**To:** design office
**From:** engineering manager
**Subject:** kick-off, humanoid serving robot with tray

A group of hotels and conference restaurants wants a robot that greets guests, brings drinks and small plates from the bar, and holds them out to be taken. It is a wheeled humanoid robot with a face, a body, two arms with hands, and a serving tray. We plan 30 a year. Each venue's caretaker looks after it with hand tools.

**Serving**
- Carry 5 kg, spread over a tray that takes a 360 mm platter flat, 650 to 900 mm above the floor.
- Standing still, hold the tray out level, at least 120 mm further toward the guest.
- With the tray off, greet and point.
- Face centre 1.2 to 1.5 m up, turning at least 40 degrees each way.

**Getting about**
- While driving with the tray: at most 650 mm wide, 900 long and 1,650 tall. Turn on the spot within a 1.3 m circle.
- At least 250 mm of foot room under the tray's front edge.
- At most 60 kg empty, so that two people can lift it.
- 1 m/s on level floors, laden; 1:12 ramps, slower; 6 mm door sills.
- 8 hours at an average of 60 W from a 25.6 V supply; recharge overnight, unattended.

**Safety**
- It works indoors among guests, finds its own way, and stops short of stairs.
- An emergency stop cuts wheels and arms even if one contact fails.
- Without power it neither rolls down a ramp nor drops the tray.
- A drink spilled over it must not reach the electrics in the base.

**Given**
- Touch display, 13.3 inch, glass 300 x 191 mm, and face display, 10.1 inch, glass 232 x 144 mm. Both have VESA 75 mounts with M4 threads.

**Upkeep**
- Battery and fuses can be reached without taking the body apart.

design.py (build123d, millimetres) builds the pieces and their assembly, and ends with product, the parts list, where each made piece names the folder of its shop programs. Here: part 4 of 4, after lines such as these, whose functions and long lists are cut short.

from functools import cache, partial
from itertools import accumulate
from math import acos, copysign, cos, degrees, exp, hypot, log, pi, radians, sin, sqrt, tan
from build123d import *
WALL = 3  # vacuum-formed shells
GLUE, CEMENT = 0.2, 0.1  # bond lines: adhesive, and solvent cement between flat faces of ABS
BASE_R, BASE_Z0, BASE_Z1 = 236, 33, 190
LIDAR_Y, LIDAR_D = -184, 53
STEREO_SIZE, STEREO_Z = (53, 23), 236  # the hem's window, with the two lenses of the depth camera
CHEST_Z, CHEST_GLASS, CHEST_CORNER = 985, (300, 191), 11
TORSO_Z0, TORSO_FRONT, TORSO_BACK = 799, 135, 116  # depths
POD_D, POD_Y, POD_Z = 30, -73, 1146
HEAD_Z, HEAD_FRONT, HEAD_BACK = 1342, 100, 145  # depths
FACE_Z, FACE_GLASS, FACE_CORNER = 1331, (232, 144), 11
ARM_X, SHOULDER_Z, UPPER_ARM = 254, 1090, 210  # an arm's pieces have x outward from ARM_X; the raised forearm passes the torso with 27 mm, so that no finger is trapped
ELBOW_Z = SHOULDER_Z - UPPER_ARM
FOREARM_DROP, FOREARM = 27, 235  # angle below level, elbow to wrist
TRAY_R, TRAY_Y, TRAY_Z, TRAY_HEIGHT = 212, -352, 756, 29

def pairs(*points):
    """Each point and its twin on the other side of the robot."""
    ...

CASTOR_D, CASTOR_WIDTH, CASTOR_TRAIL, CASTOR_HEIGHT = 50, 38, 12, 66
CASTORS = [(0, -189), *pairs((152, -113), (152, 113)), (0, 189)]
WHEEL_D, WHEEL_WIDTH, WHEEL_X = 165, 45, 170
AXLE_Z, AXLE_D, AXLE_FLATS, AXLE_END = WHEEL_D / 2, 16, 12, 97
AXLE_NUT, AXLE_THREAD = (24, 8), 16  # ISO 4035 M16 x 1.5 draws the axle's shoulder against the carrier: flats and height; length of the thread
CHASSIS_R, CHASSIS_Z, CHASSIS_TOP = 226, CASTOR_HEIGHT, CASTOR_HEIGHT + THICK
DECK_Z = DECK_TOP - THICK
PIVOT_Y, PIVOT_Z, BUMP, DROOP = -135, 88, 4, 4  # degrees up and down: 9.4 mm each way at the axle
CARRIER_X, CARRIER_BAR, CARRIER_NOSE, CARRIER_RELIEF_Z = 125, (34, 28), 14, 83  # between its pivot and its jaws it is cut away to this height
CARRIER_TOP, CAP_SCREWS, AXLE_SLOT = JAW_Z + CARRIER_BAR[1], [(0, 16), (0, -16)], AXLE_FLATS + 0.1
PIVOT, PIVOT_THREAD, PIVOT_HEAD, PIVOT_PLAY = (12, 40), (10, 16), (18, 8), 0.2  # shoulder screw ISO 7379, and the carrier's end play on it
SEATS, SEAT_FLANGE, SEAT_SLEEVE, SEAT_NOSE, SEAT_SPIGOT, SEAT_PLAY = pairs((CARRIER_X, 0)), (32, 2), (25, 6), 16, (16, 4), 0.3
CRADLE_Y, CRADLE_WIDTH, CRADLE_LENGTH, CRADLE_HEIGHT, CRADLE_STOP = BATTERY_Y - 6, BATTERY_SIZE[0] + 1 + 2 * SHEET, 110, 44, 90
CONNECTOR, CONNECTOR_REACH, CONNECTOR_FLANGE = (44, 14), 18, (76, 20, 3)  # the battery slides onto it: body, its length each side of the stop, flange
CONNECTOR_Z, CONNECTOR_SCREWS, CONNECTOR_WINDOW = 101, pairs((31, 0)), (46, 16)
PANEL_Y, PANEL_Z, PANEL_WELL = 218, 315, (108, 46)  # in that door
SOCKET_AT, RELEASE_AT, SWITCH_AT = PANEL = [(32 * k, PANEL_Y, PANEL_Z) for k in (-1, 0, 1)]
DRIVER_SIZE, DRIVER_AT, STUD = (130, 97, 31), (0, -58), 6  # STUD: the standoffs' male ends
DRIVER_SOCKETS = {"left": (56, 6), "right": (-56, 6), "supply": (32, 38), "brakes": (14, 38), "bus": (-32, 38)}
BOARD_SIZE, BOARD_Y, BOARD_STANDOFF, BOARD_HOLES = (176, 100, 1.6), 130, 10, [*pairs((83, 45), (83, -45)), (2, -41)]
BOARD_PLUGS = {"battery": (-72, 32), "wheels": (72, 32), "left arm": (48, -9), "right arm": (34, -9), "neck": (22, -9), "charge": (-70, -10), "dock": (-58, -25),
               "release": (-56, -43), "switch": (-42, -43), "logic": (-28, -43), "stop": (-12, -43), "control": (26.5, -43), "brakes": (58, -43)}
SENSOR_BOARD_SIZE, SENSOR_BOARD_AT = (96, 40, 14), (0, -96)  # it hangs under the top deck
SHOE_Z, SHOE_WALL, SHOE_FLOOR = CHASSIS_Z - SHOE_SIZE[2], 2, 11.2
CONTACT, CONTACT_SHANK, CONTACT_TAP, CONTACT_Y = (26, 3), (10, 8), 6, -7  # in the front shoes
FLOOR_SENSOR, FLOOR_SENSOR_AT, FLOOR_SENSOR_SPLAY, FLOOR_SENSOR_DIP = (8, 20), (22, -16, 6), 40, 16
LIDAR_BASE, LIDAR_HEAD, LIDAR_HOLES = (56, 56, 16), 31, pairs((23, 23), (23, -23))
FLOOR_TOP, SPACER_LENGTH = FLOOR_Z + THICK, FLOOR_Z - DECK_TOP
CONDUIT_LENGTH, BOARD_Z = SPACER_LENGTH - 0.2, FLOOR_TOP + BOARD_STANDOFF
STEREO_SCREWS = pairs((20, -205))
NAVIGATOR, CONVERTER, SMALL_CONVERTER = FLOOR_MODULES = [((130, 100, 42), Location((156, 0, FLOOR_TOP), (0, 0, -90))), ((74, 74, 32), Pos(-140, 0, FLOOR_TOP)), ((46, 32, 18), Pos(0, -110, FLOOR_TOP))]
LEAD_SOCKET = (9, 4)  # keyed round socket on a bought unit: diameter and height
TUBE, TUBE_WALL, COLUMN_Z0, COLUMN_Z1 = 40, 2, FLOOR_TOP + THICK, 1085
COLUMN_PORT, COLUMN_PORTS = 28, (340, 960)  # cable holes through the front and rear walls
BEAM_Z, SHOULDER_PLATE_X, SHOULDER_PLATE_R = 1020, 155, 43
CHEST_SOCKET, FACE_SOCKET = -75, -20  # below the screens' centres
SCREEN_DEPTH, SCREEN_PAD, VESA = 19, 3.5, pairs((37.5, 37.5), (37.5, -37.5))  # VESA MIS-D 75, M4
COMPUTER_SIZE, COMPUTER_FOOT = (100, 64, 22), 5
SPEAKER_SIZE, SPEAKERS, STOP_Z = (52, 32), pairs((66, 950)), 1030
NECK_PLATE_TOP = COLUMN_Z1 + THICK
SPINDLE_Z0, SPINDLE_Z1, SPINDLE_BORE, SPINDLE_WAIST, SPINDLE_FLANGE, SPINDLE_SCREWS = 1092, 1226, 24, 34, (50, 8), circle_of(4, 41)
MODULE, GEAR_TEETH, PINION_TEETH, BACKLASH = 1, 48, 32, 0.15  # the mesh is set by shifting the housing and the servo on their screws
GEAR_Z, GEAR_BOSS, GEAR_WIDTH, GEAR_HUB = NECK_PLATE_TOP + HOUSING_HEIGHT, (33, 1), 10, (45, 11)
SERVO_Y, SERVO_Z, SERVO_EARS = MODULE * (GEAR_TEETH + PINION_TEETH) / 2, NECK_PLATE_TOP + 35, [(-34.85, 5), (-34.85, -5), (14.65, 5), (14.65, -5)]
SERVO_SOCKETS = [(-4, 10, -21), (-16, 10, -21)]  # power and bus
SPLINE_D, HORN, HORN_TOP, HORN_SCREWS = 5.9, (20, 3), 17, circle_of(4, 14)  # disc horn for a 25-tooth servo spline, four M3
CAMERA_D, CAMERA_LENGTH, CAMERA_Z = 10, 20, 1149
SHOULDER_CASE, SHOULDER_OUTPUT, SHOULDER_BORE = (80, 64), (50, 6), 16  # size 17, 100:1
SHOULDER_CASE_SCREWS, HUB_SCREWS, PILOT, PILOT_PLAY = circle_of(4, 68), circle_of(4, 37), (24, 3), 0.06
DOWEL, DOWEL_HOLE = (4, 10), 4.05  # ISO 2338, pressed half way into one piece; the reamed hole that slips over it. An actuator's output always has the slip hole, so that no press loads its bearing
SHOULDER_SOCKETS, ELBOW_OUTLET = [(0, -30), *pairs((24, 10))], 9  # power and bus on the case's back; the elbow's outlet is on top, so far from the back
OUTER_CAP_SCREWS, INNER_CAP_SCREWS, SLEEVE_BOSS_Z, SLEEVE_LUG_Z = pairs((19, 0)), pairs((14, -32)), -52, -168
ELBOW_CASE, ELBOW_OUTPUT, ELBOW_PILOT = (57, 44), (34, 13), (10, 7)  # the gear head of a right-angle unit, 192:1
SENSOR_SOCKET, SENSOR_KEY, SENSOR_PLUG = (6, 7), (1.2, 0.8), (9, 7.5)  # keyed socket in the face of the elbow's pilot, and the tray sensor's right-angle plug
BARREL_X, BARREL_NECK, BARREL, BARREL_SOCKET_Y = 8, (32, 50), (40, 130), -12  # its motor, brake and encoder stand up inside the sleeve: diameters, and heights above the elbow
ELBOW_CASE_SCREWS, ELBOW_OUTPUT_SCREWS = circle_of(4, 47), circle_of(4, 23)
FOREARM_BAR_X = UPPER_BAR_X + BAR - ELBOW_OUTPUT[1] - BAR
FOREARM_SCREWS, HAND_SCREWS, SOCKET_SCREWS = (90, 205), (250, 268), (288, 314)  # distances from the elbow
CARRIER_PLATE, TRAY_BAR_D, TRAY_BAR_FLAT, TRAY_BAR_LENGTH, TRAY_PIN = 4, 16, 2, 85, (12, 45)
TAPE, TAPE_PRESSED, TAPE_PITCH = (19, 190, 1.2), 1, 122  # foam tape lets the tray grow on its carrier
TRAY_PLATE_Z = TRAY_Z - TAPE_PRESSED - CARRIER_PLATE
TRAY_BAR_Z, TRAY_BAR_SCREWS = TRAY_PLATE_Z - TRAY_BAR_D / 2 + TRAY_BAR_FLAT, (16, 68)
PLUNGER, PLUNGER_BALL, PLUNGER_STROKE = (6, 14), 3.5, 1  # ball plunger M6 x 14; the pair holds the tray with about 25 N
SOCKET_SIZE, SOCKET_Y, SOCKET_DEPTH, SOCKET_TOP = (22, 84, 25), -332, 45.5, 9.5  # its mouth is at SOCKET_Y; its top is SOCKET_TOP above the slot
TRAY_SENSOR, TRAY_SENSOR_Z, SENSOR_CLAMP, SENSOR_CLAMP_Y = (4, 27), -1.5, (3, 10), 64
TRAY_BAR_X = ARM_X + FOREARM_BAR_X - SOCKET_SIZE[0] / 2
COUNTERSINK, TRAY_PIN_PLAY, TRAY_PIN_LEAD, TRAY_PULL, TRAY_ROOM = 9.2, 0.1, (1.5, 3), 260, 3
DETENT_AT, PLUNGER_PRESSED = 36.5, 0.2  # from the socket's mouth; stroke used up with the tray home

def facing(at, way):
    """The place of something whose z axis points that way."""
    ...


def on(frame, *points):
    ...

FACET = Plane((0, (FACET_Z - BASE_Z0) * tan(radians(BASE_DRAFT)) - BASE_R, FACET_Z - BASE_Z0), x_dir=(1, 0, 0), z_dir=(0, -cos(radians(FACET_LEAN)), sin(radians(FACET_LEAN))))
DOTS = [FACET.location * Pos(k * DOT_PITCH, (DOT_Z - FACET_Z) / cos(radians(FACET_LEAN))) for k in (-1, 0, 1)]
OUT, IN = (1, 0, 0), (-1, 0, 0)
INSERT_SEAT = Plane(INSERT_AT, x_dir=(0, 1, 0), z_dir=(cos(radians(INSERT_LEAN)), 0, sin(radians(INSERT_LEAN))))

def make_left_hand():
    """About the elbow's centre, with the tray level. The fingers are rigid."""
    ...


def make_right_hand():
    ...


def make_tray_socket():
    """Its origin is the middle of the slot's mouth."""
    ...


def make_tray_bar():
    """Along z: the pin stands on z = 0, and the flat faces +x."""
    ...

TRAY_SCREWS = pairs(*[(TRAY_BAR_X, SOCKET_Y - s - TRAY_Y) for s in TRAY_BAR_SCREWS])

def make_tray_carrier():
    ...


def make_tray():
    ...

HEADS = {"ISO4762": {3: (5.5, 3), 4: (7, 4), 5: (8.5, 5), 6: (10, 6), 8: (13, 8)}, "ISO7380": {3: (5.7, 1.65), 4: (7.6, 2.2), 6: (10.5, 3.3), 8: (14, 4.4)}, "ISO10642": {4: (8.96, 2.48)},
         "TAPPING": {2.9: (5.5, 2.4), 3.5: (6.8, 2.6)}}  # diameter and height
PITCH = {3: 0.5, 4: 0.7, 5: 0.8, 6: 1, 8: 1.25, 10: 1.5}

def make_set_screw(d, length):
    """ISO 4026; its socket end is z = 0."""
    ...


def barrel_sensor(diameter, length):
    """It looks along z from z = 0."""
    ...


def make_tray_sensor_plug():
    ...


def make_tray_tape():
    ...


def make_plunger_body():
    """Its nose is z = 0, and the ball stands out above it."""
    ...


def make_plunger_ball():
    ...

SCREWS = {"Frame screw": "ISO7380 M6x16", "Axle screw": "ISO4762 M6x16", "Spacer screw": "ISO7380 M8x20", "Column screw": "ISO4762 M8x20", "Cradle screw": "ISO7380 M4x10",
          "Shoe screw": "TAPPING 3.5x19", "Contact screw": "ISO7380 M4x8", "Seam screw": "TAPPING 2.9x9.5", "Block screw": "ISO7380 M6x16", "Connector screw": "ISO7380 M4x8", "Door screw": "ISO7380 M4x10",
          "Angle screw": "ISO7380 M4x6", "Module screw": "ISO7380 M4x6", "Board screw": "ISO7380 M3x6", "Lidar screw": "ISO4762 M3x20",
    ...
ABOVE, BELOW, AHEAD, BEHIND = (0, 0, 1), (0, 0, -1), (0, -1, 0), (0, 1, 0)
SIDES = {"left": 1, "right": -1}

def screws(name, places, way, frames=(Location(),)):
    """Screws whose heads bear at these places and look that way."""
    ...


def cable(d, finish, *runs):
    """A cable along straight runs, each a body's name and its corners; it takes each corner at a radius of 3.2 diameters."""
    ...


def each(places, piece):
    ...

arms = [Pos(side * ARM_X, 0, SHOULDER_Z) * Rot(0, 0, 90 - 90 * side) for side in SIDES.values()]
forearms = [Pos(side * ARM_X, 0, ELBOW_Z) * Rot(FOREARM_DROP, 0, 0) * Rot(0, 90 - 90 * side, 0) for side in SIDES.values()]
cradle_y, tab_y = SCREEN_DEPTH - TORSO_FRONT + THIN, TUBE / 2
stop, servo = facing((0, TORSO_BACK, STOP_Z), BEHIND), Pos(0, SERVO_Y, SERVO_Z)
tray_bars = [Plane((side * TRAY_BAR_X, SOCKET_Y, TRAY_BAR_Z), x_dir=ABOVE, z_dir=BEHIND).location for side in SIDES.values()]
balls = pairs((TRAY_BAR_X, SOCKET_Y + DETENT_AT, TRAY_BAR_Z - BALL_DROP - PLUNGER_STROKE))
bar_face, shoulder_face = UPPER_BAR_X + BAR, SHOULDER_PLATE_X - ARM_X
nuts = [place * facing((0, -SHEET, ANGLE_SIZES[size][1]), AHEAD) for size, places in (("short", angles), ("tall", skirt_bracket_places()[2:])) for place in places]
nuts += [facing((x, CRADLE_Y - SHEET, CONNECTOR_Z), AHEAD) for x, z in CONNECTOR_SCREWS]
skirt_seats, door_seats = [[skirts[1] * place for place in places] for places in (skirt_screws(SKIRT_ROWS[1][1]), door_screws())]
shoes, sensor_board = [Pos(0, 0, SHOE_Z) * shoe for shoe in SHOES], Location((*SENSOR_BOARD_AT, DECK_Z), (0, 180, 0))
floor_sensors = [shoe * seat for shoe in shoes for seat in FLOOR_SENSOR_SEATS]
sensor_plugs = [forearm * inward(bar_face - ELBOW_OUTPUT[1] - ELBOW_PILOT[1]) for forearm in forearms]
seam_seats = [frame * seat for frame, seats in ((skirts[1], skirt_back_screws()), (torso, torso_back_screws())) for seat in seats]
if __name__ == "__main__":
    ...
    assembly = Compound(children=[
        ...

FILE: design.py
        Pos(ARM_X, 0, ELBOW_Z) * make_left_hand(),  # Left hand-1
        Pos(-ARM_X, 0, ELBOW_Z) * make_right_hand(),  # Right hand-1
        *screws("Hand screw", [(FOREARM_BAR_X, -s, 0) for s in HAND_SCREWS], IN, forearms),  # Hand screw
        *each(pairs((TRAY_BAR_X, SOCKET_Y, TRAY_BAR_Z)), make_tray_socket()),  # Tray socket
        *screws("Socket screw", [(FOREARM_BAR_X - SOCKET_SIZE[0], -s, 0) for s in SOCKET_SCREWS], IN, forearms),  # Socket screw
        *each([(x, y, z + PLUNGER_PRESSED) for x, y, z in balls], make_plunger_body()),  # Plunger body
        *each(balls, make_plunger_ball()),  # Plunger ball
        *each([facing(at, AHEAD) for at in pairs((TRAY_BAR_X, SOCKET_Y + SOCKET_DEPTH, TRAY_BAR_Z + TRAY_SENSOR_Z))], barrel_sensor(*TRAY_SENSOR)),  # Tray sensor
        *each([facing(at, BELOW) for at in pairs((TRAY_BAR_X, SOCKET_Y + SENSOR_CLAMP_Y, TRAY_BAR_Z + TRAY_SENSOR_Z - TRAY_SENSOR[0] / 2 - SENSOR_CLAMP[1]))], make_set_screw(*SENSOR_CLAMP)),  # Sensor set screw
        *each(sensor_plugs, make_tray_sensor_plug()),  # Tray sensor plug

        *each(tray_bars, make_tray_bar()),  # Tray bar
        Pos(0, TRAY_Y, TRAY_PLATE_Z) * make_tray_carrier(),  # Tray carrier-1

        *screws("Tray screw", [(x, TRAY_Y + y, TRAY_PLATE_Z + CARRIER_PLATE - 0.12) for x, y in TRAY_SCREWS], ABOVE),  # Tray screw
        *each([(k * TAPE_PITCH, TRAY_Y, TRAY_Z - TAPE_PRESSED) for k in (-1, 0, 1)], make_tray_tape()),  # Tray tape
        Pos(0, TRAY_Y, TRAY_Z) * make_tray(),  # Tray-1
    ])

    def n(name, *numbers):
        """The names of these copies of a piece."""
        return [f"{name}-{k}" for k in numbers or (1,)]

    def upto(name, last, first=1):
        return n(name, *range(first, last + 1))

    def one(k, *names):
        """The k-th copy of each of these pieces."""
        return [f"{name}-{k}" for name in names]

    def share(k, count, name, before=0):
        """The k-th run of so many copies."""
        return upto(name, before + k * count, before + (k - 1) * count + 1)

    def made(material, finish, *names):
        return {name: {"folder": name.lower().replace(" ", "_"), "material": material, "finish": finish} for name in names}

    def unit(bought, **parts):
        """The parts of one bought unit, each as (material, finish, grams, threads ...)."""
        return {name.replace("_", " "): {"bought": bought, "material": material, "finish": finish, "grams": grams, **({"threads": threads} if threads else {})}
                for name, (material, finish, grams, *threads) in parts.items()}

    def thread(d, z0, z1, at=(0, 0), male=False, pitch=None):
        return {"male": male, "d": d, "pitch": pitch or PITCH[d], "from": [*at, z0], "to": [*at, z1]}

    def standoff(name, d, length, grams):
        return unit(f"hexagon standoff M{d} x {length}, male-female, brass", **{name: ("brass", "brass", grams, thread(d, 0, -STUD, male=True), thread(d, length, length - 2 * d - 1))})

    def put(copies, way=None, travel=40):
        return {"put": copies, **({"from": list(way), "travel": travel} if way else {})}

    def group(name, *steps):
        return {"group": name, "steps": list(steps)}

    white, black, frame_paint = "#f4f1f0 gloss paint", "#0c0c0e gloss paint", "#2b2d31 paint"
    vesa = [thread(4, -SCREEN_DEPTH, 9 - SCREEN_DEPTH, at) for at in VESA]
    pieces = {
        **made("ABS", white, "Base shell", "Hem band", "Skirt front", "Skirt back", "Torso front", "Torso back", "Head front", "Head back"),
        **made("ABS", "#f4f1f0 plastic", "Tray", "Shell boss"),
        **made("PA12", white, "Battery hatch", "Service door", "Waist ring front", "Waist ring back", "Shoulder cap inner", "Shoulder cap outer", "Upper arm sleeve", "Elbow cover", "Elbow cheek", "Forearm sleeve"),
        **made("PA12", black, "Neck ring", "Neck collar", "Shoulder ring", "Shoulder insert", "Arm strip", "Forearm plug", "Left hand", "Right hand"),
        **made("PA12", "white plastic", "Skirt block", "Lower skirt strip", "Upper skirt strip", "Torso strip", "Yoke strip", "Head strip", "Door frame", "Sensor shoe", "Battery rail"),
        **made("brass C360", "nickel", "Dock contact"),
        **made("mild steel S235", frame_paint, "Chassis plate", "Column", "Column foot", "Gusset", "Waist tab", "Shoulder beam", "Shoulder plate", "Stay tab", "Neck plate", "Neck post"),
        **made("mild steel S235", "zinc steel", "Axle cap", "Fixing angle", "Skirt bracket", "Battery cradle", "Pivot block"),
        **made("stainless steel 303", "blackened steel", "Tray bar"),
        **made("aluminium 5052-H32", "aluminium", "Top deck", "Skirt floor", "Screen cradle", "Head bracket", "Tray carrier"),
        **made("aluminium 6061-T6", "aluminium", "Wheel carrier", "Pillar", "Torso stay", "Head stay", "Neck housing", "Neck spindle", "Neck gear", "Shoulder hub", "Upper arm bar"),
        **made("aluminium 6061-T6", "black anodised aluminium", "Slot spacer", "Cable conduit", "Forearm bar", "Tray socket"),
        **made("acetal (POM)", "white plastic", "Neck pinion", "Spring seat"),
        **made("rubber NR", "black rubber", "Stop pad"),
        **made("spring steel", "steel", "Suspension spring"),
        **made("FR4", "green plastic", "Power board"),
        **{name: {"bought": size} for name, size in SCREWS.items()},
        "Sleeve screw": {"bought": SCREWS["Sleeve screw"], "finish": "blackened steel"},
        "Waist ring screw": {"bought": SCREWS["Waist ring screw"], "finish": "blackened steel"},
        "Castor nut": {"bought": "ISO7040 M10"}, "Axle nut": {"bought": "ISO4035 M16x1.5"}, "Insert": {"bought": "INSERT M4x6"}, "Clinch nut": {"bought": "CLINCH M4"},
        "Dowel": {"bought": f"ISO2338 {DOWEL[0]}x{DOWEL[1]}"}, "Sensor set screw": {"bought": f"ISO4026 M{SENSOR_CLAMP[0]}x{SENSOR_CLAMP[1]}"},
        "Circlip": {"bought": "shaft circlip DIN 471 30 x 1.5, groove 28.6 x 1.6", "material": "spring steel", "finish": "blackened steel", "grams": 3.3, "flexible": True},
        **standoff("Board standoff", 3, BOARD_STANDOFF, 2), **standoff("Servo standoff", 3, SERVO_Z - NECK_PLATE_TOP, 7),
        **unit("swivel castor, M10 stem, 50 x 38 polyurethane wheel, double ball race, 40 kg", Castor_stem=("steel", "zinc steel", 30, thread(10, CASTOR_HEIGHT, CASTOR_HEIGHT + 18, male=True)),
               Castor_fork=("steel", "blackened steel", 85), Castor_wheel=("polyurethane", "black plastic", 70)),
        **unit("hub servo motor 6.5 inch, brushless, 24 V 150 W, 5 N m rated, 12 N m peak, Hall sensors, 1024 line encoder and spring-applied brake 4 N m, 24 V 12 W",
               Hub_motor_stator=("steel", "steel", 1500, thread(AXLE_D, AXLE_END - WHEEL_X, AXLE_END - WHEEL_X + AXLE_THREAD, male=True, pitch=1.5)),
               Hub_motor_rotor=("aluminium", "aluminium", 1000), Hub_motor_tyre=("rubber", "black rubber", 400), Hub_motor_brake=("steel", "blackened steel", 800)),
        **unit("servo actuator 24 V 100 W, 24 N m at the output, with strain wave gearing, crossed roller bearing, holding brake, absolute encoder and CAN driver",
               Shoulder_actuator_case=("aluminium", "black anodised aluminium", 850, *[thread(5, 0, -10, at) for at in SHOULDER_CASE_SCREWS]),
               Shoulder_actuator_output=("steel", "steel", 200, *[thread(5, SHOULDER_OUTPUT[1], SHOULDER_OUTPUT[1] - 11, at) for at in HUB_SCREWS])),
        **unit("right-angle servo actuator 24 V 60 W, 20 N m at the output, with bevel and planetary gearing, crossed roller bearing, holding brake, absolute encoder and CAN driver",
               Elbow_actuator_case=("aluminium", "black anodised aluminium", 740, *[thread(4, 0, -10, at) for at in ELBOW_CASE_SCREWS], thread(4, -ELBOW_CASE[1], 8 - ELBOW_CASE[1])),
               Elbow_actuator_output=("steel", "steel", 110, *[thread(5, ELBOW_OUTPUT[1], ELBOW_OUTPUT[1] - 11, at) for at in ELBOW_OUTPUT_SCREWS])),
        **unit("CAN bus servo, standard size, 24 V, 2 N m, metal gears, absolute magnetic encoder, with disc horn", Neck_servo=("PA6-GF30", "black plastic", 60),
               Neck_servo_output=("aluminium", "aluminium", 5, *[thread(3, HORN_TOP, HORN_TOP - HORN[1], at) for at in HORN_SCREWS])),
        **unit("sealed ball bearing 61806-2RS, 30 x 42 x 7, 4.5 kN", Neck_bearing_outer_ring=("bearing steel", "ground steel", 12), Neck_bearing_inner_ring=("bearing steel", "ground steel", 13)),
        **unit("flanged plain bush 12 x 14 x 12, flange 20, plastic", Pivot_bush=("PA6", "dark grey plastic", 0.94)),
        **unit("shoulder screw 12 x 40, M10, ISO 7379, 12.9", Pivot_screw=("alloy steel 12.9", "blackened steel", 57.9, thread(PIVOT_THREAD[0], -3, -PIVOT_THREAD[1], male=True))),
        **unit("slotted spring pin ISO 8752 6 x 30, heavy duty, 26.04 kN", Neck_peg=("spring steel", "oiled spring steel", 3.945)),
        **unit("ball plunger M6 x 14, slot, steel, 7 to 14 N", Plunger_body=("mild steel", "blackened steel", 2.4, thread(PLUNGER[0], -PLUNGER[1], 0, male=True)),
               Plunger_ball=("hardened steel", "hardened steel", 0.18)),
        **unit("inductive proximity sensor 24 V, 4 mm smooth barrel, 2.5 mm range, normally closed", Tray_sensor=("stainless steel", "stainless steel", 2)),
        **unit("moulded right-angle sensor plug, 3 pins, keyed", Tray_sensor_plug=("PA6", "black plastic", 2)),
        **unit("time-of-flight floor sensor 5 V, 8 mm barrel, 400 mm range", Floor_sensor=("PC", "black plastic", 2)),
        **unit("floating blind-mate battery connector, flange mounted, two 60 A contacts and four for signals", Battery_connector=("PA6", "black plastic", 40)),
        **unit("self-adhesive closed-cell foam seal 3 x 1.5, EPDM, cut to length", Hem_seal=("foam", "black foam", 1)),
        **unit("captive washer 4 x 11 x 1, EPDM", Shell_washer=("rubber EPDM", "black rubber", 0.1)),
        **unit("open cable grommet for a 24 mm hole, EPDM", Grommet=("rubber EPDM", "black rubber", 1.5)),
        **unit("open cable grommet for a 28 mm hole, EPDM", Port_grommet=("rubber EPDM", "black rubber", 1)),
        **unit("open cable grommet for a 32 mm hole, EPDM", Trunk_grommet=("rubber EPDM", "black rubber", 1.5)),
        **unit("double-sided acrylic foam tape 19 x 1.2, cut to length", Tray_tape=("foam", "white foam", 3)),
        **unit("rubber edge trim, EPDM, cut to length", Bumper_rim=("rubber EPDM", "black rubber", 100)),
        **unit("LiFePO4 battery 25.6 V 20 Ah with protection board, thermistor and CAN charge gauge, 40 A", Battery=("ABS", "#1f4f9a plastic", 5200)),
        **unit("two-channel hub motor servo driver 24 V, 15 A a channel, 30 A peak, CAN", Motor_driver=("aluminium", "black anodised aluminium", 450)),
        **unit("sensor controller module 5 V 2 W with inertial sensor, watchdog and CAN", Sensor_board=("ABS", "green plastic", 50)),
        **unit("navigation computer 12 V 15 W, eight cores, fanless", Navigation_computer=("aluminium", "black anodised aluminium", 600)),
        **unit("interface computer 12 V 8 W with audio amplifier, Wi-Fi and two antennas", Interface_computer=("ABS", "dark grey plastic", 180)),
        **unit("DC converter 24 V to 12 V 10 A", Main_converter=("aluminium", "aluminium", 280)),
        **unit("DC converter 12 V to 5 V 3 A", Small_converter=("ABS", "black plastic", 40)),
        **unit("2D lidar scanner, 360 degrees, 5 V 2 W", Lidar=("PC", "black plastic", 120)),
        **unit("infrared docking sensor 5 V, for an 11 mm hole", Dock_sensor=("PC", "black plastic", 3)),
        **unit("stereo depth camera 5 V 2 W, 87 x 58 degrees, 0.2 to 4 m, USB", Depth_camera=("aluminium", "black plastic", 45)),
        **unit("USB camera with microphone 5 V, 10 mm barrel", Camera=("aluminium", "black glass", 6)),
        **unit("touch display 13.3 inch, 12 V 7 W, VESA 75", Chest_screen=("aluminium", "black plastic", 650, *vesa), Chest_screen_panel=("glass", "#5f63d8 plastic", 250)),
        **unit("display 10.1 inch, 12 V 4 W, VESA 75", Face_screen=("aluminium", "black plastic", 350, *vesa), Face_screen_panel=("glass", "#c3dafb plastic", 130)),
        **unit("speech loudspeaker, 52 mm square frame, 4 ohm, 5 W", Speaker=("steel", "black paint", 90)),
        **unit("latching push switch, 20 mm panel hole, 36 V 5 A", Power_switch=("stainless steel", "stainless steel", 20, thread(20, 0, -12, male=True, pitch=1))),
        **unit("momentary push switch, 20 mm panel hole, 36 V 5 A", Brake_release=("stainless steel", "stainless steel", 20, thread(20, 0, -12, male=True, pitch=1))),
        **unit("charge socket, 20 mm panel hole, 3 female contacts, 10 A", Charge_socket=("zinc", "nickel", 20, thread(20, 0, -10, male=True, pitch=1))),
        **unit("panel nut M20 x 1", Panel_nut=("brass", "nickel", 4, thread(20, 0, 3, pitch=1))),
        **unit("mushroom emergency stop switch for a 22 mm hole, turn to release, two NC contacts", Emergency_stop_body=("PA6", "yellow plastic", 14, thread(22, -0.5, -13, male=True, pitch=1.5)),
               Emergency_stop_head=("PA6", "red plastic", 14), Emergency_stop_contacts=("PA6", "grey plastic", 28), Emergency_stop_nut=("PA6", "grey plastic", 4, thread(22, 0, 6, pitch=1.5)))}

    bodies = {"frame": ["Chassis plate-1"],
              "head": [*one(1, "Neck spindle", "Circlip", "Neck gear", "Neck peg", "Neck collar", "Head bracket", "Face screen", "Face screen panel", "Head front", "Head back"),
                       *n("Head strip", 1, 2), "Grommet-3", *n("Neck bearing inner ring", 1, 2), *upto("Spindle screw", 4), *n("Collar screw", 1, 2), *n("Head stay", 1, 2), *n("Stay screw", 9, 10), *n("Back screw", 5, 6), *n("Shell washer", 15, 16),
                       *[copy for name in ("Shell boss", "Insert", "Boss screw", "Screen screw") for copy in upto(name, 8, 5)]],
              "neck pinion": [*one(1, "Neck servo output", "Neck pinion"), *upto("Pinion screw", 4)],
              "tray": [*one(1, "Tray", "Tray carrier"), *n("Tray bar", 1, 2), *upto("Tray screw", 4), *upto("Tray tape", 3)]}
    joints = [{"name": "neck", "type": "hinge", "on": "frame", "moves": "head", "at": [0, 0, GEAR_Z], "axis": ABOVE, "range": [-45, 45]},
              {"name": "neck servo", "type": "hinge", "on": "frame", "moves": "neck pinion", "at": [0, SERVO_Y, SERVO_Z], "axis": ABOVE}]
    # The arms move only while the wheels are braked, and the robot drives only with the tray drawn in. Laden it weighs 56 kg, with its centre 0.48 m high.
    # slip at 90 N (1.6 m/s2), short of the 110 N that would rock the robot; pushing adds load, up to 240 N of grip, which lifts a castor over an 8 mm sill.
    # Stair guard, with 0.1 s to react: the depth camera sees the floor from 0.43 to 1.5 m ahead, and a stop from 1.17 m/s takes 0.97 m. Where it sees no clear floor, and near
    drives = [{"joint": "neck", "by": ["Neck servo-1", "Neck servo output-1"], "rated": 1, "peak": 2.7, "speed": 60}]
    joins = [*[["Column-1", copy, "weld"] for copy in [*one(1, "Column foot", "Neck plate"), *n("Waist tab", 1, 2), *upto("Gusset", 4), *upto("Stay tab", 4), *n("Shoulder beam", 1, 2)]],  # MIG fillets
             *[["Column foot-1", gusset, "weld"] for gusset in upto("Gusset", 4)], *[["Neck plate-1", post, "weld"] for post in n("Neck post", 1, 2)],
             *[[f"Clinch nut-{k}", copy, "press"] for k, copy in enumerate([*upto("Fixing angle", 4), *n("Skirt bracket", 3, 4), *n("Battery cradle", 1, 1)], 1)],
             ["Hem seal-1", "Hem band-1", "glue"], ["Cable conduit-1", "Top deck-1", "glue"],  # the conduit is bedded in sealant, so that no spill gets down the trunk
             ["Door frame-1", "Skirt back-1", "glue"], *[[insert, "Door frame-1", "press"] for insert in upto("Insert", 12, 9)],
             ["Bumper rim-1", "Base shell-1", "glue"], *[[sensor, "Base shell-1", "glue"] for sensor in upto("Dock sensor", 3)],
             ["Skirt block-1", "Skirt front-1", "glue"], ["Skirt block-2", "Skirt back-1", "glue"], *[[bracket, "Skirt front-1", "glue"] for bracket in n("Skirt bracket", 1, 2)],
             *[[f"Shell boss-{k}", "Torso front-1" if k < 5 else "Head front-1", "glue"] for k in range(1, 9)], *[[*one(k, "Insert", "Shell boss"), "press"] for k in range(1, 9)],
             ["Grommet-3", "Head bracket-1", "press"], ["Trunk grommet-1", "Top deck-1", "press"], *[[grommet, "Column-1", "press"] for grommet in upto("Port grommet", 4)],
             ["Camera-1", "Neck ring-1", "glue"], *[["Neck peg-1", copy, "press"] for copy in one(1, "Neck gear", "Neck spindle")],
             *[[sensor, f"Sensor shoe-{k}", "glue"] for k in range(1, 5) for sensor in share(k, 2, "Floor sensor")],
             *[[tape, copy, "glue"] for tape in upto("Tray tape", 3) for copy in one(1, "Tray", "Tray carrier")]]
    stops, springs, tools, tyres, followers = [], [], [], [], []
    tray_out = {"after": {"tray": TRAY_PULL}}  # an arm moves alone only while both tray sensors conduct, which they do with no pin before them; a broken lead reads as a tray
    for k, (x, y) in enumerate(CASTORS, 1):
        bodies |= {f"castor fork {k}": one(k, "Castor fork"), f"castor wheel {k}": one(k, "Castor wheel")}
        joints += [{"name": f"castor swivel {k}", "type": "hinge", "on": "frame", "moves": f"castor fork {k}", "at": [x, y, CASTOR_HEIGHT - 8], "axis": ABOVE},
                   {"name": f"castor roll {k}", "type": "hinge", "on": f"castor fork {k}", "moves": f"castor wheel {k}", "at": [x, y - CASTOR_TRAIL, CASTOR_D / 2], "axis": OUT}]
        tyres.append([f"castor roll {k}", f"Castor wheel-{k}"])
    for k, (side, s) in enumerate(SIDES.items(), 1):
        hand, pins = f"{side.title()} hand-1", share(k, 5, "Dowel")
        bodies |= {f"{side} carrier": [*one(k, "Wheel carrier", "Axle cap", "Axle nut", "Hub motor stator", "Hub motor brake", "Spring seat"), *n("Pivot bush", k, k + 2), *n("Axle screw", k, k + 2)],
                   f"{side} wheel": one(k, "Hub motor rotor", "Hub motor tyre"), f"{side} ball": one(k, "Plunger ball"),
                   f"{side} upper arm": [*one(k, "Shoulder actuator output", "Shoulder hub", "Upper arm bar", "Shoulder cap inner", "Shoulder cap outer", "Shoulder insert", "Upper arm sleeve",
                                              "Arm strip", "Grommet", "Sleeve screw", "Elbow actuator case", "Elbow cover", "Elbow cover screw"),
                                         *pins[1:4], *share(k, 4, "Hub screw"), *share(k, 2, "Inner cap screw"), *share(k, 3, "Cover screw"), *share(k, 4, "Elbow case screw")],
                   f"{side} forearm": [*one(k, "Elbow actuator output", "Forearm bar", "Elbow cheek", "Forearm sleeve", "Forearm plug", "Tray socket", "Tray sensor", "Sensor set screw", "Tray sensor plug", "Plunger body"),
                                       hand, f"Elbow cover screw-{k + 2}", pins[4], *share(k, 4, "Elbow output screw"), *share(k, 2, "Cover screw", 6), *share(k, 2, "Hand screw"), *share(k, 2, "Socket screw")]}
        joints += [{"name": f"{side} suspension", "type": "hinge", "on": "frame", "moves": f"{side} carrier", "at": [s * CARRIER_X, PIVOT_Y, PIVOT_Z], "axis": OUT, "range": [-DROOP, BUMP]},
                   {"name": f"{side} wheel", "type": "hinge", "on": f"{side} carrier", "moves": f"{side} wheel", "at": [s * WHEEL_X, 0, AXLE_Z], "axis": OUT},
                   {"name": f"{side} shoulder", "type": "hinge", "on": "frame", "moves": f"{side} upper arm", "at": [s * SHOULDER_PLATE_X, 0, SHOULDER_Z], "axis": IN, "range": [-15, 60], **tray_out},
                   {"name": f"{side} elbow", "type": "hinge", "on": f"{side} upper arm", "moves": f"{side} forearm", "at": [s * (ARM_X + bar_face), 0, ELBOW_Z], "axis": IN, "range": [-60, 14], **tray_out},
                   {"name": f"{side} detent", "type": "slide", "on": f"{side} forearm", "moves": f"{side} ball", "at": balls[k - 1], "axis": BELOW,
                    "range": [-PLUNGER_PRESSED, PLUNGER_STROKE - PLUNGER_PRESSED]}]
        followers.append({"joint": f"{side} detent", "between": one(k, "Plunger ball", "Tray bar"), "toward": -1})
        drives += [{"joint": f"{side} wheel", "by": one(k, "Hub motor stator", "Hub motor rotor"), "rated": 5, "peak": 12, "speed": 810, "brake": True},
                   {"joint": f"{side} shoulder", "by": one(k, "Shoulder actuator case", "Shoulder actuator output"), "rated": 24, "peak": 54, "speed": 60, "brake": True},
                   {"joint": f"{side} elbow", "by": one(k, "Elbow actuator case", "Elbow actuator output"), "rated": 20, "peak": 45, "speed": 60, "brake": True}]
        stops += [{"joint": f"{side} suspension", "at": -DROOP, "between": one(k, "Wheel carrier", "Stop pad")}, {"joint": f"{side} suspension", "at": BUMP, "between": n("Spring seat", k, k + 2)}]
        springs.append({"copy": f"Suspension spring-{k}", "from": [f"{side} carrier", [*SEATS[k - 1], CARRIER_TOP + SEAT_FLANGE[1]]], "to": ["frame", [*SEATS[k - 1], DECK_Z - SEAT_FLANGE[1]]]})
        joins += [*[[pin, copy, "press"] for pin, copy in zip(pins, one(k, "Shoulder actuator case", "Shoulder hub", "Shoulder hub", "Elbow actuator case", "Forearm bar"))],
                  *[[strip, "Skirt front-1", "glue"] for strip in one(k, "Lower skirt strip", "Upper skirt strip")], *[[strip, "Torso front-1", "glue"] for strip in one(k, "Torso strip", "Yoke strip")],
                  [f"Head strip-{k}", "Head front-1", "glue"], [*one(k, "Tray sensor plug", "Elbow actuator output"), "press"], [*one(k, "Grommet", "Upper arm bar"), "press"],
                  [f"Stop pad-{k}", "Chassis plate-1", "glue"], *[[bush, f"Wheel carrier-{k}", "press"] for bush in n("Pivot bush", k, k + 2)], *[[pin, f"Pivot block-{k}", "press"] for pin in share(k, 2, "Dowel", 10)],
                  [*one(k, "Shoulder plate", "Shoulder beam"), "weld"], [f"Speaker-{k}", "Torso back-1", "glue"],
                  [f"Neck bearing outer ring-{k}", "Neck housing-1", "press"], [f"Neck bearing inner ring-{k}", "Neck spindle-1", "press"],
                  [*one(k, "Shoulder insert", "Shoulder cap outer"), "snap"], [*one(k, "Arm strip", "Upper arm sleeve"), "glue"], [*one(k, "Forearm plug", "Forearm sleeve"), "glue"]]
        tools.append({"on": f"Tray socket-{k}", "at": [s * TRAY_BAR_X, TRAY_Y, TRAY_BAR_Z], "payload_kg": 2.5})  # each hand bears half of the tray's 5 kg
        tyres.append([f"{side} wheel", f"Hub motor tyre-{k}"])
    joints.append({"name": "tray", "type": "slide", "on": "left forearm", "moves": "tray", "at": [TRAY_BAR_X, SOCKET_Y, TRAY_BAR_Z], "axis": AHEAD, "range": [0, TRAY_PULL], "comes_out": True,
                   "holds_by": ["Plunger ball-1", "Tray bar-1"]})

    def drive_unit(k, s):
        return [group(f"pivot {k}", put(one(k, "Pivot block")), put(share(k, 2, "Dowel", 10), BELOW)), put([f"@pivot {k}"], ABOVE), put(share(k, 2, "Block screw"), BELOW),
                group(f"drive {k}", put(one(k, "Wheel carrier")), put(n("Pivot bush", k), OUT), put(n("Pivot bush", k + 2), IN),
                      put(one(k, "Hub motor stator", "Hub motor rotor", "Hub motor tyre", "Hub motor brake"), (s, 0, 0), 50),
                      put(one(k, "Axle nut"), (-s, 0, 0)), put(one(k, "Axle cap"), BELOW), put(n("Axle screw", k, k + 2), BELOW)),
                put([f"@drive {k}"], ABOVE, 120), put(one(k, "Pivot screw"), (s, 0, 0), 70)]

    def shoe_unit(k):
        contact = [put(one(k, "Dock contact"), BELOW), put(one(k, "Contact screw"), ABOVE, 60)] if k < 3 else []
        return [group(f"shoe {k}", put(one(k, "Sensor shoe")), *contact, *[put(n("Floor sensor", j), floor_sensors[j - 1].z_axis.direction) for j in (2 * k - 1, 2 * k)]), put([f"@shoe {k}"], BELOW)]

    def shoulder_unit(k, s):
        pins = share(k, 5, "Dowel")
        return [group(f"shoulder {k}", put(one(k, "Shoulder actuator case", "Shoulder actuator output")), put([pins[0]], (s, 0, 0))),
                {"put": [f"@shoulder {k}"], "path": [(-s * 10, 0, 0), (0, 0, 100)]}, put(share(k, 4, "Shoulder case screw"), (s, 0, 0)),
                put(one(k, "Shoulder ring"), (s, 0, 0)), put(share(k, 2, "Shoulder ring screw"), (s, 0, 0))]

    def arm_unit(k, s, hand):
        """The tray sensor's lead is plugged in while the elbow is open; sleeve and hand slide on over it, and the sensor goes into its socket from behind."""
        out, inside, along = (s, 0, 0), (-s, 0, 0), (0, -cos(radians(FOREARM_DROP)), -sin(radians(FOREARM_DROP)))
        covers, pins = share(k, 3, "Cover screw"), share(k, 5, "Dowel")
        return [group(f"socket {k}", put(one(k, "Tray socket")), put(one(k, "Tray sensor"), BEHIND, 45), put(one(k, "Sensor set screw"), BELOW)),
                group(f"hub {k}", put(one(k, "Shoulder hub")), put([pins[2]], out), put([pins[1]], inside)), group(f"forearm bar {k}", put(one(k, "Forearm bar")), put([pins[4]], out)),
                group(f"arm {k}", put(one(k, "Elbow actuator case", "Elbow actuator output")), put([pins[3]], inside), put(one(k, "Upper arm bar"), inside), put(share(k, 4, "Elbow case screw"), inside),
                      put([f"@forearm bar {k}"], inside), put(share(k, 4, "Elbow output screw"), inside), put(one(k, "Elbow cover"), out, 70), put(one(k, "Elbow cover screw"), out),
                      put(one(k, "Tray sensor plug"), inside), put(one(k, "Elbow cheek"), inside), put(one(k + 2, "Elbow cover screw"), inside),
                      put(one(k, "Forearm sleeve"), along, 320), put(share(k, 2, "Cover screw", 6), inside), put(one(k, "Forearm plug"), inside),
                      put([hand], along, 100), put(share(k, 2, "Hand screw"), inside), put([f"@socket {k}"], inside), put(share(k, 2, "Socket screw"), inside),
                      put(one(k, "Upper arm sleeve"), ABOVE, 230), put([covers[2], f"Sleeve screw-{k}"], out, 70), put(one(k, "Arm strip"), inside),
                      put(one(k, "Shoulder cap inner"), inside), put(share(k, 2, "Inner cap screw"), out), put([f"@hub {k}"], inside), put(one(k, "Grommet"), out)),
                put([f"@arm {k}"], out, 100), put(share(k, 4, "Hub screw"), out, 100), put(one(k, "Shoulder cap outer"), out, 80), put(covers[:2], out, 70), put(one(k, "Shoulder insert"), (arms[k - 1] * INSERT_SEAT.location).z_axis.direction)]

    def nutted(name, k, nut, way):
        """An angle gets its clinch nut, and then goes in that way."""
        return [group(f"{name} {k}", put(n(name, k)), put(n("Clinch nut", nut), nuts[nut - 1].z_axis.direction, 5)), put([f"@{name} {k}"], way, 60)]

    def bossed(name, shell, first, last, *steps):
        return group(name, put([shell]), put(upto("Shell boss", last, first), BEHIND), put(upto("Insert", last, first), BEHIND), *steps)

    def seam_screws(first, last):
        return [put(n("Seam screw", k), seam_seats[k - 1].z_axis.direction) for k in range(first, last + 1)]

    # The base is built and wired on the open chassis, and each lead is plugged in before the next cover goes on.
    order = [
        put(n("Chassis plate")), put(upto("Pillar", 8), ABOVE), put(upto("Frame screw", 8), BELOW),
        *[put(one(k, "Castor stem", "Castor fork", "Castor wheel"), BELOW) for k in range(1, len(CASTORS) + 1)], put(upto("Castor nut", len(CASTORS)), ABOVE),
        *[step for k in range(1, 5) for step in shoe_unit(k)], put(upto("Shoe screw", 8), ABOVE), put(n("Stop pad", 1, 2), ABOVE), *drive_unit(1, 1), *drive_unit(2, -1),
        *[step for k in (1, 2) for step in nutted("Fixing angle", k, k, ABOVE)], put(n("Angle screw", 1, 2), ABOVE),
        group("cradle", put(n("Battery cradle")), put(n("Clinch nut", 7, 8), AHEAD, 5), put(n("Battery connector"), BEHIND), put(n("Connector screw", 1, 2), BEHIND)),
        put(["@cradle"], ABOVE, 60), put(n("Battery rail", 1, 2), ABOVE), put(upto("Cradle screw", 4), ABOVE), put(n("Motor driver"), ABOVE), put(n("Module screw", 1, 2), ABOVE),
        put(n("Spring seat", 1, 2), ABOVE, 50), put(n("Suspension spring", 1, 2), ABOVE, 50), put(n("Spring seat", 3, 4), ABOVE),
        group("deck", put(n("Top deck")), put(n("Lidar"), BELOW), put(upto("Lidar screw", 4), BELOW), put(upto("Slot spacer", 4), ABOVE), put(upto("Spacer screw", 4), BELOW),
              *[step for k in (3, 4) for step in nutted("Fixing angle", k, k, BELOW)], put(n("Angle screw", 3, 4), BELOW), put(n("Trunk grommet"), BELOW),
              put(n("Sensor board"), BELOW), put(n("Board screw", 1, 2), BELOW)),
        put(["@deck"], ABOVE, 60), put(upto("Frame screw", 16, 9), ABOVE),
        group("base cover", put(n("Base shell")), put(n("Bumper rim"), BELOW)), put(["@base cover"], ABOVE, 220), put(upto("Shell washer", 4), ABOVE), put(upto("Shell screw", 4), ABOVE),
        put(upto("Dock sensor", 3), FACET.z_dir), put(n("Cable conduit"), ABOVE),
        group("hem", put(n("Hem band")), put(n("Skirt floor"), ABOVE, 50), put(n("Hem seal"), ABOVE), put(upto("Shell washer", 8, 5), BELOW), put(upto("Hem screw", 4), BELOW),
              put(n("Depth camera"), BEHIND), put(n("Camera screw", 1, 2), ABOVE), put(upto("Board standoff", 5), ABOVE), put(n("Power board"), ABOVE), put(upto("Board screw", 7, 3), ABOVE),
              put([*one(1, "Navigation computer", "Main converter", "Small converter"), *n("Skirt bracket", 1, 2)], ABOVE, 60),
              *[step for k in (3, 4) for step in nutted("Skirt bracket", k, k + 2, ABOVE)], put(upto("Module screw", 8, 3) + upto("Angle screw", 8, 5), ABOVE)),
        put(["@hem"], ABOVE),
        group("column", put(n("Column")), put(n("Column foot"), BELOW), *[put(n("Gusset", k), way, 80) for k, way in enumerate((OUT, BEHIND, IN, AHEAD), 1)], put(n("Neck plate"), ABOVE), put(n("Neck post", 1, 2), ABOVE),
              put(n("Shoulder beam", 1), OUT), put(n("Shoulder beam", 2), IN), put(n("Shoulder plate", 1), OUT), put(n("Shoulder plate", 2), IN),
              put(n("Stay tab", 1, 2) + n("Waist tab", 1), AHEAD), put(n("Stay tab", 3, 4) + n("Waist tab", 2), BEHIND)),
        put(["@column"], ABOVE, 80), put(upto("Column screw", 4), ABOVE), put(n("Port grommet", 1, 2), AHEAD), put(n("Port grommet", 3, 4), BEHIND),
        group("skirt front", put(n("Skirt front")), put(n("Skirt block", 1), BEHIND), put(n("Lower skirt strip", 1, 2), BEHIND), put(n("Upper skirt strip", 1, 2), BEHIND)),
        put(["@skirt front"], AHEAD, 260),
        group("door frame", put(n("Door frame")), *[put(n("Insert", k), seat.z_axis.direction) for k, seat in enumerate(door_seats, 9)]),
        group("skirt back", put(n("Skirt back")), put(n("Skirt block", 2), AHEAD), put(["@door frame"], AHEAD, 80)), put(["@skirt back"], BEHIND, 260),
        *[put([copy], seat.z_axis.direction) for k, seat in enumerate(skirt_seats, 1) for copy in (f"Shell washer-{k + 8}", f"Skirt screw-{k}")], *seam_screws(1, 8),
        put(n("Waist ring front"), ABOVE), put(n("Waist ring back"), ABOVE), put(n("Waist ring screw", 1, 2), AHEAD, 70), put(n("Waist screw", 1, 2), ABOVE),
        *shoulder_unit(1, 1), *shoulder_unit(2, -1), *arm_unit(1, 1, "Left hand-1"), *arm_unit(2, -1, "Right hand-1"),
        group("neck", put(n("Neck housing")), put(one(1, "Neck bearing outer ring", "Neck bearing inner ring"), BELOW), put(one(2, "Neck bearing outer ring", "Neck bearing inner ring"), ABOVE),
              put(n("Neck gear"), ABOVE), put(n("Neck spindle"), ABOVE, 80), put(n("Circlip"), BELOW)),
        put(["@neck"], ABOVE), put(upto("Housing screw", 3), ABOVE), put(n("Neck peg"), AHEAD), put(upto("Servo standoff", 4), ABOVE),
        put(one(1, "Neck servo", "Neck servo output"), BEHIND), put(upto("Servo screw", 4), ABOVE), put(n("Neck pinion"), ABOVE), put(upto("Pinion screw", 4), ABOVE),
        put(upto("Torso stay", 8, 5), BEHIND), put(upto("Stay screw", 8, 5), AHEAD, 15),
        bossed("chest shell", "Torso front-1", 1, 4, put(n("Torso strip", 1, 2) + n("Yoke strip", 1, 2), BEHIND)),
        group("chest", put(n("Screen cradle")), put(upto("Torso stay", 4), BEHIND), put(upto("Stay screw", 4), AHEAD), put(one(1, "Chest screen", "Chest screen panel"), AHEAD),
              put(upto("Screen screw", 4), BEHIND), put(n("Interface computer"), BEHIND), put(n("Computer screw", 1, 2), BEHIND), put(["@chest shell"], AHEAD, 160), put(upto("Boss screw", 4), BEHIND)),
        put(["@chest"], AHEAD, 200), put(upto("Stay screw", 14, 11), BEHIND, 15),
        group("back", put(n("Torso back")), put(n("Speaker", 1, 2), AHEAD), put(one(1, "Emergency stop body", "Emergency stop head"), BEHIND), put(n("Emergency stop nut"), AHEAD),
              put(n("Emergency stop contacts"), AHEAD)),
        put(["@back"], BEHIND, 150), put(upto("Shell washer", 14, 11), BEHIND), put(upto("Back screw", 4), BEHIND), *seam_screws(9, 10),
        group("neck ring", put(n("Neck ring")), put(n("Camera"), AHEAD)), put(["@neck ring"], ABOVE, 110), put(n("Neck ring screw", 1, 2), ABOVE), put(n("Neck collar"), ABOVE, 80),
        group("face", put(n("Head bracket")), put(n("Head stay", 1, 2), BEHIND), put(n("Stay screw", 9, 10), AHEAD), put(one(1, "Face screen", "Face screen panel"), AHEAD),
              put(upto("Screen screw", 8, 5), BEHIND)),
        put(["@face"], ABOVE), put(upto("Spindle screw", 4) + n("Collar screw", 1, 2) + n("Grommet", 3), ABOVE),
        bossed("face shell", "Head front-1", 5, 8, put(n("Head strip", 1, 2), BEHIND)), put(["@face shell"], AHEAD, 120), put(upto("Boss screw", 8, 5), BEHIND), put(n("Head back"), BEHIND, 160),
        put(n("Shell washer", 15, 16), BEHIND), put(n("Back screw", 5, 6), BEHIND),
        group("door", put(n("Service door")), put(one(1, "Charge socket", "Brake release", "Power switch"), BEHIND), put(upto("Panel nut", 3), AHEAD)), put(["@door"], BEHIND, 80),
        *[put(n("Door screw", k), seat.z_axis.direction) for k, seat in enumerate(door_seats, 1)],
        put(n("Battery"), BEHIND, 230), put(n("Battery hatch"), BEHIND, 80), put(n("Hatch screw", 1, 2) + n("Battery screw", 1, 2), BEHIND, 60),
        group("tray", put(n("Tray carrier")), put(n("Tray bar", 1, 2), BELOW), put(upto("Tray screw", 4), ABOVE),
              put(upto("Tray tape", 3), ABOVE), put(n("Tray"), ABOVE)),
        put(["@tray"], AHEAD, TRAY_PULL), *[put(one(k, "Plunger body", "Plunger ball"), BELOW, 12) for k in (1, 2)]]  # the sockets' screws are tightened, and the plungers set, with the tray in

    # Rails, all from the 25.6 V 20 Ah battery through 2 x 6 mm2 and the power board's 40 A main fuse:
    #   wheels, 30 A fuse, 2 x 4 mm2, behind relays K1 and K2: the motor driver (2 x 15 A), which reads each hub motor's Halls and encoder through that motor's lead
    #   each arm, 10 A fuse, 2 x 1 mm2, behind K1 and K2: shoulder and elbow actuators (6.3 A), each with its own driver, encoder and spring-applied brake, on one CAN bus;
    #     the elbow's lead has 2 x 0.75 mm2, and the elbow's driver feeds and reads the tray sensor. The arms rest on their brakes while the wheels draw current
    #   neck, 2 A fuse, 2 x 0.25 mm2, behind K1 and K2: the neck servo, whose bus comes from the right shoulder
    #   logic, 5 A fuse, behind the power switch: the 12 V 10 A converter for both computers; the interface computer feeds screens, camera and speakers
    #   wheel brakes, 1 A, 2 A fuse, behind K1 and K3, to the driver's brake terminals and on through two cores of each motor's lead; a two-way suppressor lets them bite in 30 ms.
    #     While K3 is off, holding the release button frees them, so that the robot can be pushed; that button is fed through the stop button
    #   5 V 3 A, from the small converter: sensor board, docking and floor sensors; lidar and depth camera hang on the navigation computer's ports
    #   charge, 29.2 V 5 A, 10 A fuse: from the socket, or from the dock's contacts through a diode that keeps them dead
    # One contact of the stop button feeds K1's coil and the other those of K2, K3 and K4: either alone cuts all drives and sets all brakes, as do the watchdog and a loss of power.
    # At a start K1 closes, K4 charges the drives through 10 ohm, K2 closes and K4 opens again. Before each step the sensor board reads the voltage behind that relay,
    # the brakes' too, and doesn't go on if a relay or the release button has stuck.
    # The charger's plug ties the socket's third contact to minus, which holds K1 off. The sensor board reads that contact, the dock's voltage and the battery's gauge.
    # The leads are tied to standoffs, stays and column, and end in keyed plugs; ties and plugs are not drawn
    def plug(name, height, pin=0):
        """A lead rises from this plug of the power board; a single wire from the pin so far behind its middle."""
        x, y = BOARD_PLUGS[name]
        return [(x, BOARD_Y + y + pin, BOARD_Z + BOARD_SIZE[2]), (x, BOARD_Y + y + pin, height)]

    def socket(size, place, x, reach, row=-1):
        """A lead leaves this socket of a module."""
        return on(place, *[(x, row * (size[1] / 2 + 3 + out), 8) for out in (0, reach)])

    def driver(name, height, pin=0):
        """A lead comes down from that height to this socket of the motor driver."""
        x, y = DRIVER_SOCKETS[name]
        return [(DRIVER_AT[0] + x + pin, DRIVER_AT[1] + y, z) for z in (height, CHASSIS_TOP + DRIVER_SIZE[2] + LEAD_SOCKET[1])]

    sensors = lambda x, row, reach: socket(SENSOR_BOARD_SIZE, sensor_board, -x, reach, row)
    navigator, converter, small_converter = [partial(socket, *module) for module in FLOOR_MODULES]
    computer = lambda x, z: [(x, cradle_y + COMPUTER_FOOT + 8, height) for height in (CHEST_Z - COMPUTER_SIZE[1] / 2 - 3, z)]
    trunk = lambda x, y, z0, z1: [(x, y, z0), (x, y, z1)]  # inside the conduit and the column

    pack = lambda x, z: [(x, CRADLE_Y - CONNECTOR_REACH + 7, height) for height in (CONNECTOR_Z + CONNECTOR[1] / 2, z)]
    to_panel = lambda at, y, body: [(at[0], y, PANEL_Z), (at[0], PANEL_Y - body, PANEL_Z)]
    low, high = COLUMN_PORTS
    actuator_x, screen_back = SHOULDER_PLATE_X - SHOULDER_CASE[1] - LEAD_SOCKET[1], SCREEN_DEPTH - SCREEN_PAD + LEAD_SOCKET[1]
    power_z, (bus_y, bus_z) = SHOULDER_Z + SHOULDER_SOCKETS[0][1], (SHOULDER_SOCKETS[1][0], SHOULDER_Z + SHOULDER_SOCKETS[1][1])
    servo_power, servo_bus = [on(servo, (x, y + 30, z), (x, y + LEAD_SOCKET[1], z)) for x, y, z in SERVO_SOCKETS]
    contacts = [on(shoe, (0, CONTACT_Y, SHOE_FLOOR + HEADS["ISO7380"][4][1]), (0, CONTACT_Y, 92)) for shoe in shoes[:2]]

    def to_board(name, x, y, start, port, pin=0, via=()):
        """Up the trunk, out of the column's rear port and down to this plug of the power board."""
        return [*trunk(x, y, start, low + port), (x, 48, low + port), *via, *plug(name, low + port, pin)[::-1]]

    def floor_lead(k):
        """From the k-th floor sensor up its shoe's well to the sensor board; the rear ones run under the battery."""
        sensor, shoe = floor_sensors[k], shoes[k // 2]
        side, twin = copysign(1, shoe.position.X), copysign(2, sensor.position.X - shoe.position.X)
        tail = on(sensor, (0, 0, -FLOOR_SENSOR[1]), (0, 0, -FLOOR_SENSOR[1] - 8))
        if k < 4:
            return [*tail, (tail[1].X, tail[1].Y, 135), (side * 34 + twin, -160, 165), *sensors(side * 32 + twin, -1, 22)[::-1]]
        return [*tail, (tail[1].X, tail[1].Y, 79), (side * 90 + twin, 140, 79), (side * 90 + twin, 18, 79), (side * 90 + twin, 18, 166), (side * 32 + twin, -40, 166), *sensors(side * 32 + twin, 1, 18)[::-1]]

    cables = [
        cable(5.5, "red", ("frame", *pack(-8, 140), *to_board("battery", -7.5, 6, 165, -2, -3.6))),
        cable(5.5, "black", ("frame", *pack(-1, 140), *to_board("battery", -2, 9, 165, -5, 3.6, [(-46, 146, low - 5)]))),
        cable(4.5, "red", ("frame", *driver("supply", 128, -2.5)[::-1], *to_board("wheels", 3.5, 9, 160, -6.5, -3.6, [(78, 80, low - 6.5)]))),
        cable(4.5, "black", ("frame", *driver("supply", 128, 2.5)[::-1], *to_board("wheels", 8.5, 5, 162, -2, 3.6, [(86, 76, low - 2)]))),
        cable(3.5, "black", ("frame", *driver("brakes", 135)[::-1], *to_board("brakes", 9, 0, 165, 3))),
        cable(3.5, "red", ("frame", *contacts[0], (70, -112, 125), (-6, -30, 150), *to_board("dock", -4, 1, 165, 4.5, 2.5))),
        cable(3.5, "black", ("frame", *contacts[1], (-70, -112, 125), (-14, -30, 150), *to_board("dock", -9, 0, 165, 3, -2.5))),
        cable(5, "grey", ("frame", *sensors(16, 1, 16), (10, -30, 158), *to_board("control", 2.5, 2, 158, 7.5))),
        cable(3, "grey", ("frame", *pack(-16, 140), (-24, -40, 160), *sensors(-19, 1, 16)[::-1])),
        cable(3, "grey", ("frame", *driver("bus", 125)[::-1], (-27, -34, 150), (-14, -45, 164), *sensors(-14, 1, 14)[::-1])),
        *[cable(2.5, "grey", ("frame", *floor_lead(k))) for k in range(len(floor_sensors))],
        # the docking sensors' leads hang in loops beside the lidar's way down, so that each plug can be drawn out through its hole
        *[cable(2.5, "grey", ("frame", *on(Pos(0, 0, BASE_Z0) * dot, (0, 0, -12), (0, 0, -24)), (beside, -206, z), (beside, -156, z), (x, -131, 140), *sensors(x, -1, 12)[::-1]))
          for dot, beside, z, x in zip(DOTS, (-43, -38, 38), (118, 106, 110), (-19, -13, 16))],
        cable(6, "red", ("frame", *plug("charge", PANEL_Z), *to_panel(SOCKET_AT, 165, 16))),
        cable(3, "black", ("frame", *plug("release", PANEL_Z - 16), (-20, 140, PANEL_Z - 16), *to_panel(RELEASE_AT, 170, 26))),
        cable(4, "black", ("frame", *plug("switch", PANEL_Z), *to_panel(SWITCH_AT, 166, 26))),
        cable(5, "red", ("frame", *plug("logic", 280), (-124, -75, 280), *converter(16, 35)[::-1])),
        cable(4, "grey", ("frame", *sensors(3, 1, 14), (4, -36, 163), *trunk(6, -9, 163, low - 5), (6, -40, low - 5), (84, -32, 300), *navigator(32, 19)[::-1])),
        cable(3, "black", ("frame", *sensors(-3, 1, 14), (-5, -36, 166), *trunk(-6, -9, 166, low - 7), (-6, -40, low - 7), (-3, -148, 290), *small_converter(-3, 19)[::-1])),
        cable(3.5, "grey", ("frame", *[(0, LIDAR_Y + LIDAR_BASE[1] / 2 + reach, DECK_Z - LIDAR_BASE[2] / 2) for reach in (LEAD_SOCKET[1], 18)], (0, -128, 157), *trunk(0, -11, 157, low - 9),
                            (0, -52, low - 9), (84, -48, 290), *navigator(48, 19)[::-1])),
        cable(4, "grey", ("frame", (0, STEREO_SCREWS[0][1] - 6, STEREO_Z), (0, -185, STEREO_Z), (76, -110, 262), (76, 32, 262), *navigator(-32, 27)[::-1])),
        cable(4, "red", ("frame", *converter(-3, 20), (-143, -60, 310), (-40, 42, 310), (84, 48, 310), *navigator(-48, 19)[::-1])),
        cable(3, "red", ("frame", *converter(3, 115), (3, -155, FLOOR_TOP + 8), small_converter(3, 0)[0])),
        cable(4, "red", ("frame", *converter(-16, 45), (-150, -85, 335), (-6, -66, low + 12), (-6, -30, low + 4), *trunk(-6, -9, low + 4, high - 4), (-3, -44, high - 4), (-16, -66, 926), *computer(-16, 926)[::-1])),
        cable(5, "blue", ("frame", *navigator(16, 19), (84, -16, low + 5), (44, -58, low + 5), (1, -50, low + 5), *trunk(1, -8, low + 5, high - 3), (5, -44, high - 3), (16, -66, 926), *computer(16, 926)[::-1])),
        cable(3, "grey", ("frame", *navigator(0, 19), (84, 0, low + 14), (40, -38, low + 12), (7, -38, low + 3), *trunk(7, -10, low + 3, low + 60), *trunk(6, 11, low + 120, high),
                          (6, 58, high), (58, 58, 1030), (58, 58, bus_z), (58, bus_y, bus_z), (actuator_x, bus_y, bus_z))),
        cable(3, "grey", ("frame", (actuator_x, -bus_y, bus_z), (70, -bus_y, bus_z), (50, -58, bus_z), (-50, -58, bus_z), (-70, -bus_y, bus_z), (-actuator_x, -bus_y, bus_z))),
        cable(3, "grey", ("frame", (-actuator_x, bus_y, bus_z), (-62, bus_y, bus_z), (-62, servo_bus[0].Y, bus_z), *servo_bus)),
        # these are tied to the outside of the column
        *[cable(6, "red", ("frame", *plug(f"{side} arm", z), (s * 28, 10, 480), (s * 28, -4, 560), (s * 28, -4, 900), (s * 44, 46, 990), (s * 50, 46, 1051), (s * 52, 0, 1052), (s * actuator_x, 0, power_z)))
          for (side, s), z in zip(SIDES.items(), (370, 385))],
        cable(4, "yellow", ("frame", *plug("stop", 365), (22.5, 24, 410), (22.5, -10, 460), (22.5, -10, 945), (22.5, 40, 980), (0, 46, 1005), (0, 46, STOP_Z), (0, TORSO_BACK - 47, STOP_Z))),
        cable(3, "red", ("frame", *plug("neck", 380), (-22.5, 30, 430), (-22.5, -10, 470), (-22.5, -10, 945), (-22.5, 40, 980), (-22.5, 60, 1060), (-4, servo_power[0].Y, 1080), *servo_power)),
        cable(4, "black", ("frame", *computer(3, CHEST_Z + CHEST_SOCKET), (0, screen_back - TORSO_FRONT, CHEST_Z + CHEST_SOCKET))),
        cable(5, "black", ("frame", *computer(-3, 926), (-3, -66, 926), (-3, -50, high + 5), *trunk(-3, 0, high + 5, COLUMN_Z1)),
              ("head", (0, 0, SPINDLE_Z1 + 20), (0, -20, FACE_Z + FACE_SOCKET), (0, screen_back - HEAD_FRONT, FACE_Z + FACE_SOCKET))),
        cable(2.5, "black", ("frame", *computer(-35, 930), (-35, -76, 930), (-35, -76, 1030), (0, -47, 1070), (0, -47, CAMERA_Z), (0, POD_Y - POD_D / 2 + 1 + CAMERA_LENGTH, CAMERA_Z))),
        *[cable(3, "black", ("frame", *computer(x, z), (x, -72, z), (0.7 * at, -40, 935), (at, 60, height), (at, TORSO_BACK - WALL - GLUE - SPEAKER_SIZE[1], height)))
          for (at, height), x, z in zip(SPEAKERS, (35, 29), (928, 916))]]
    outlet_x, outlet_z, lead_x = SHOULDER_PLATE_X - SHOULDER_CASE[1] + ELBOW_OUTLET, SHOULDER_Z + SHOULDER_CASE[0] / 2 + LEAD_SOCKET[1], FOREARM_BAR_X - 1.5
    for (side, s), arm, forearm in zip(SIDES.items(), arms, forearms):
        cables += [cable(7, "black", (f"{side} carrier", (s * AXLE_END, 0, AXLE_Z), (s * 74, 0, AXLE_Z)), ("frame", (s * 74, 0, 140), *driver(side, 140))),
                   cable(5.5, "black", ("frame", (s * outlet_x, 0, outlet_z), *[(s * x, 0, z) for x, z in ((outlet_x, outlet_z + 18), (outlet_x - 36, outlet_z + 18), (outlet_x - 36, SHOULDER_Z), (outlet_x, SHOULDER_Z))]),
                         (f"{side} upper arm", *on(arm, (BARREL_X, 0, 0), (BARREL_X, BARREL_SOCKET_Y, SLEEVE_BOSS_Z + 12), (BARREL_X, BARREL_SOCKET_Y, BARREL[1] + LEAD_SOCKET[1] - UPPER_ARM)))),
                   cable(2.5, "black", (f"{side} forearm", *[(s * TRAY_BAR_X, SOCKET_Y + y, TRAY_BAR_Z + TRAY_SENSOR_Z) for y in (SOCKET_DEPTH + TRAY_SENSOR[1], SOCKET_SIZE[1] + 6)],
                                        *on(forearm, (lead_x, -FOREARM - 12, -s * 8), (lead_x, -FOREARM_SCREWS[0] + 10, -s * 8), (lead_x, -45, 0), (lead_x, -22, 0), (lead_x - 2, -12, 0), (lead_x - 2, -SENSOR_PLUG[0] / 2, 0))))]

    offer = lambda angle: {f"{side} {joint}": way * angle for side in SIDES for joint, way in (("shoulder", 1), ("elbow", -1))}  # the tray stays level
    product = {
        "name": "Humanoid serving robot with tray", "yearly": 30, "pieces": pieces, "bodies": bodies, "joins": joins, "joints": joints, "stops": stops, "springs": springs, "followers": followers,
        "couples": [{"follows": "neck servo", "drive": "neck", "ratio": -GEAR_TEETH / PINION_TEETH, "between": ["Neck pinion-1", "Neck gear-1"]}],
        "rolls": {"along": AHEAD, "wheels": tyres}, "drives": drives, "tools": tools, "cables": cables, "order": order,
        "carries": [{"on": ["Tray-1"], "newtons": 50}],
        "show": [{"move": {f"castor swivel {k}": 180 for k in range(1, len(CASTORS) + 1)}, "seconds": 0.4}, {"move": {"roll": 600}, "seconds": 1.6}, {"move": {"neck": 35}, "seconds": 0.8},
                 {"move": {**offer(40), "neck": 0}, "seconds": 1.4}, {"move": {"neck": -30}, "seconds": 0.8}, {"move": {**offer(0), "neck": 0}, "seconds": 1.2}],
        "spec": {"grams": 51000, "volts": 25.6, "watts": 60, "run_hours": 8, "size": [616, 800, 1495]}}
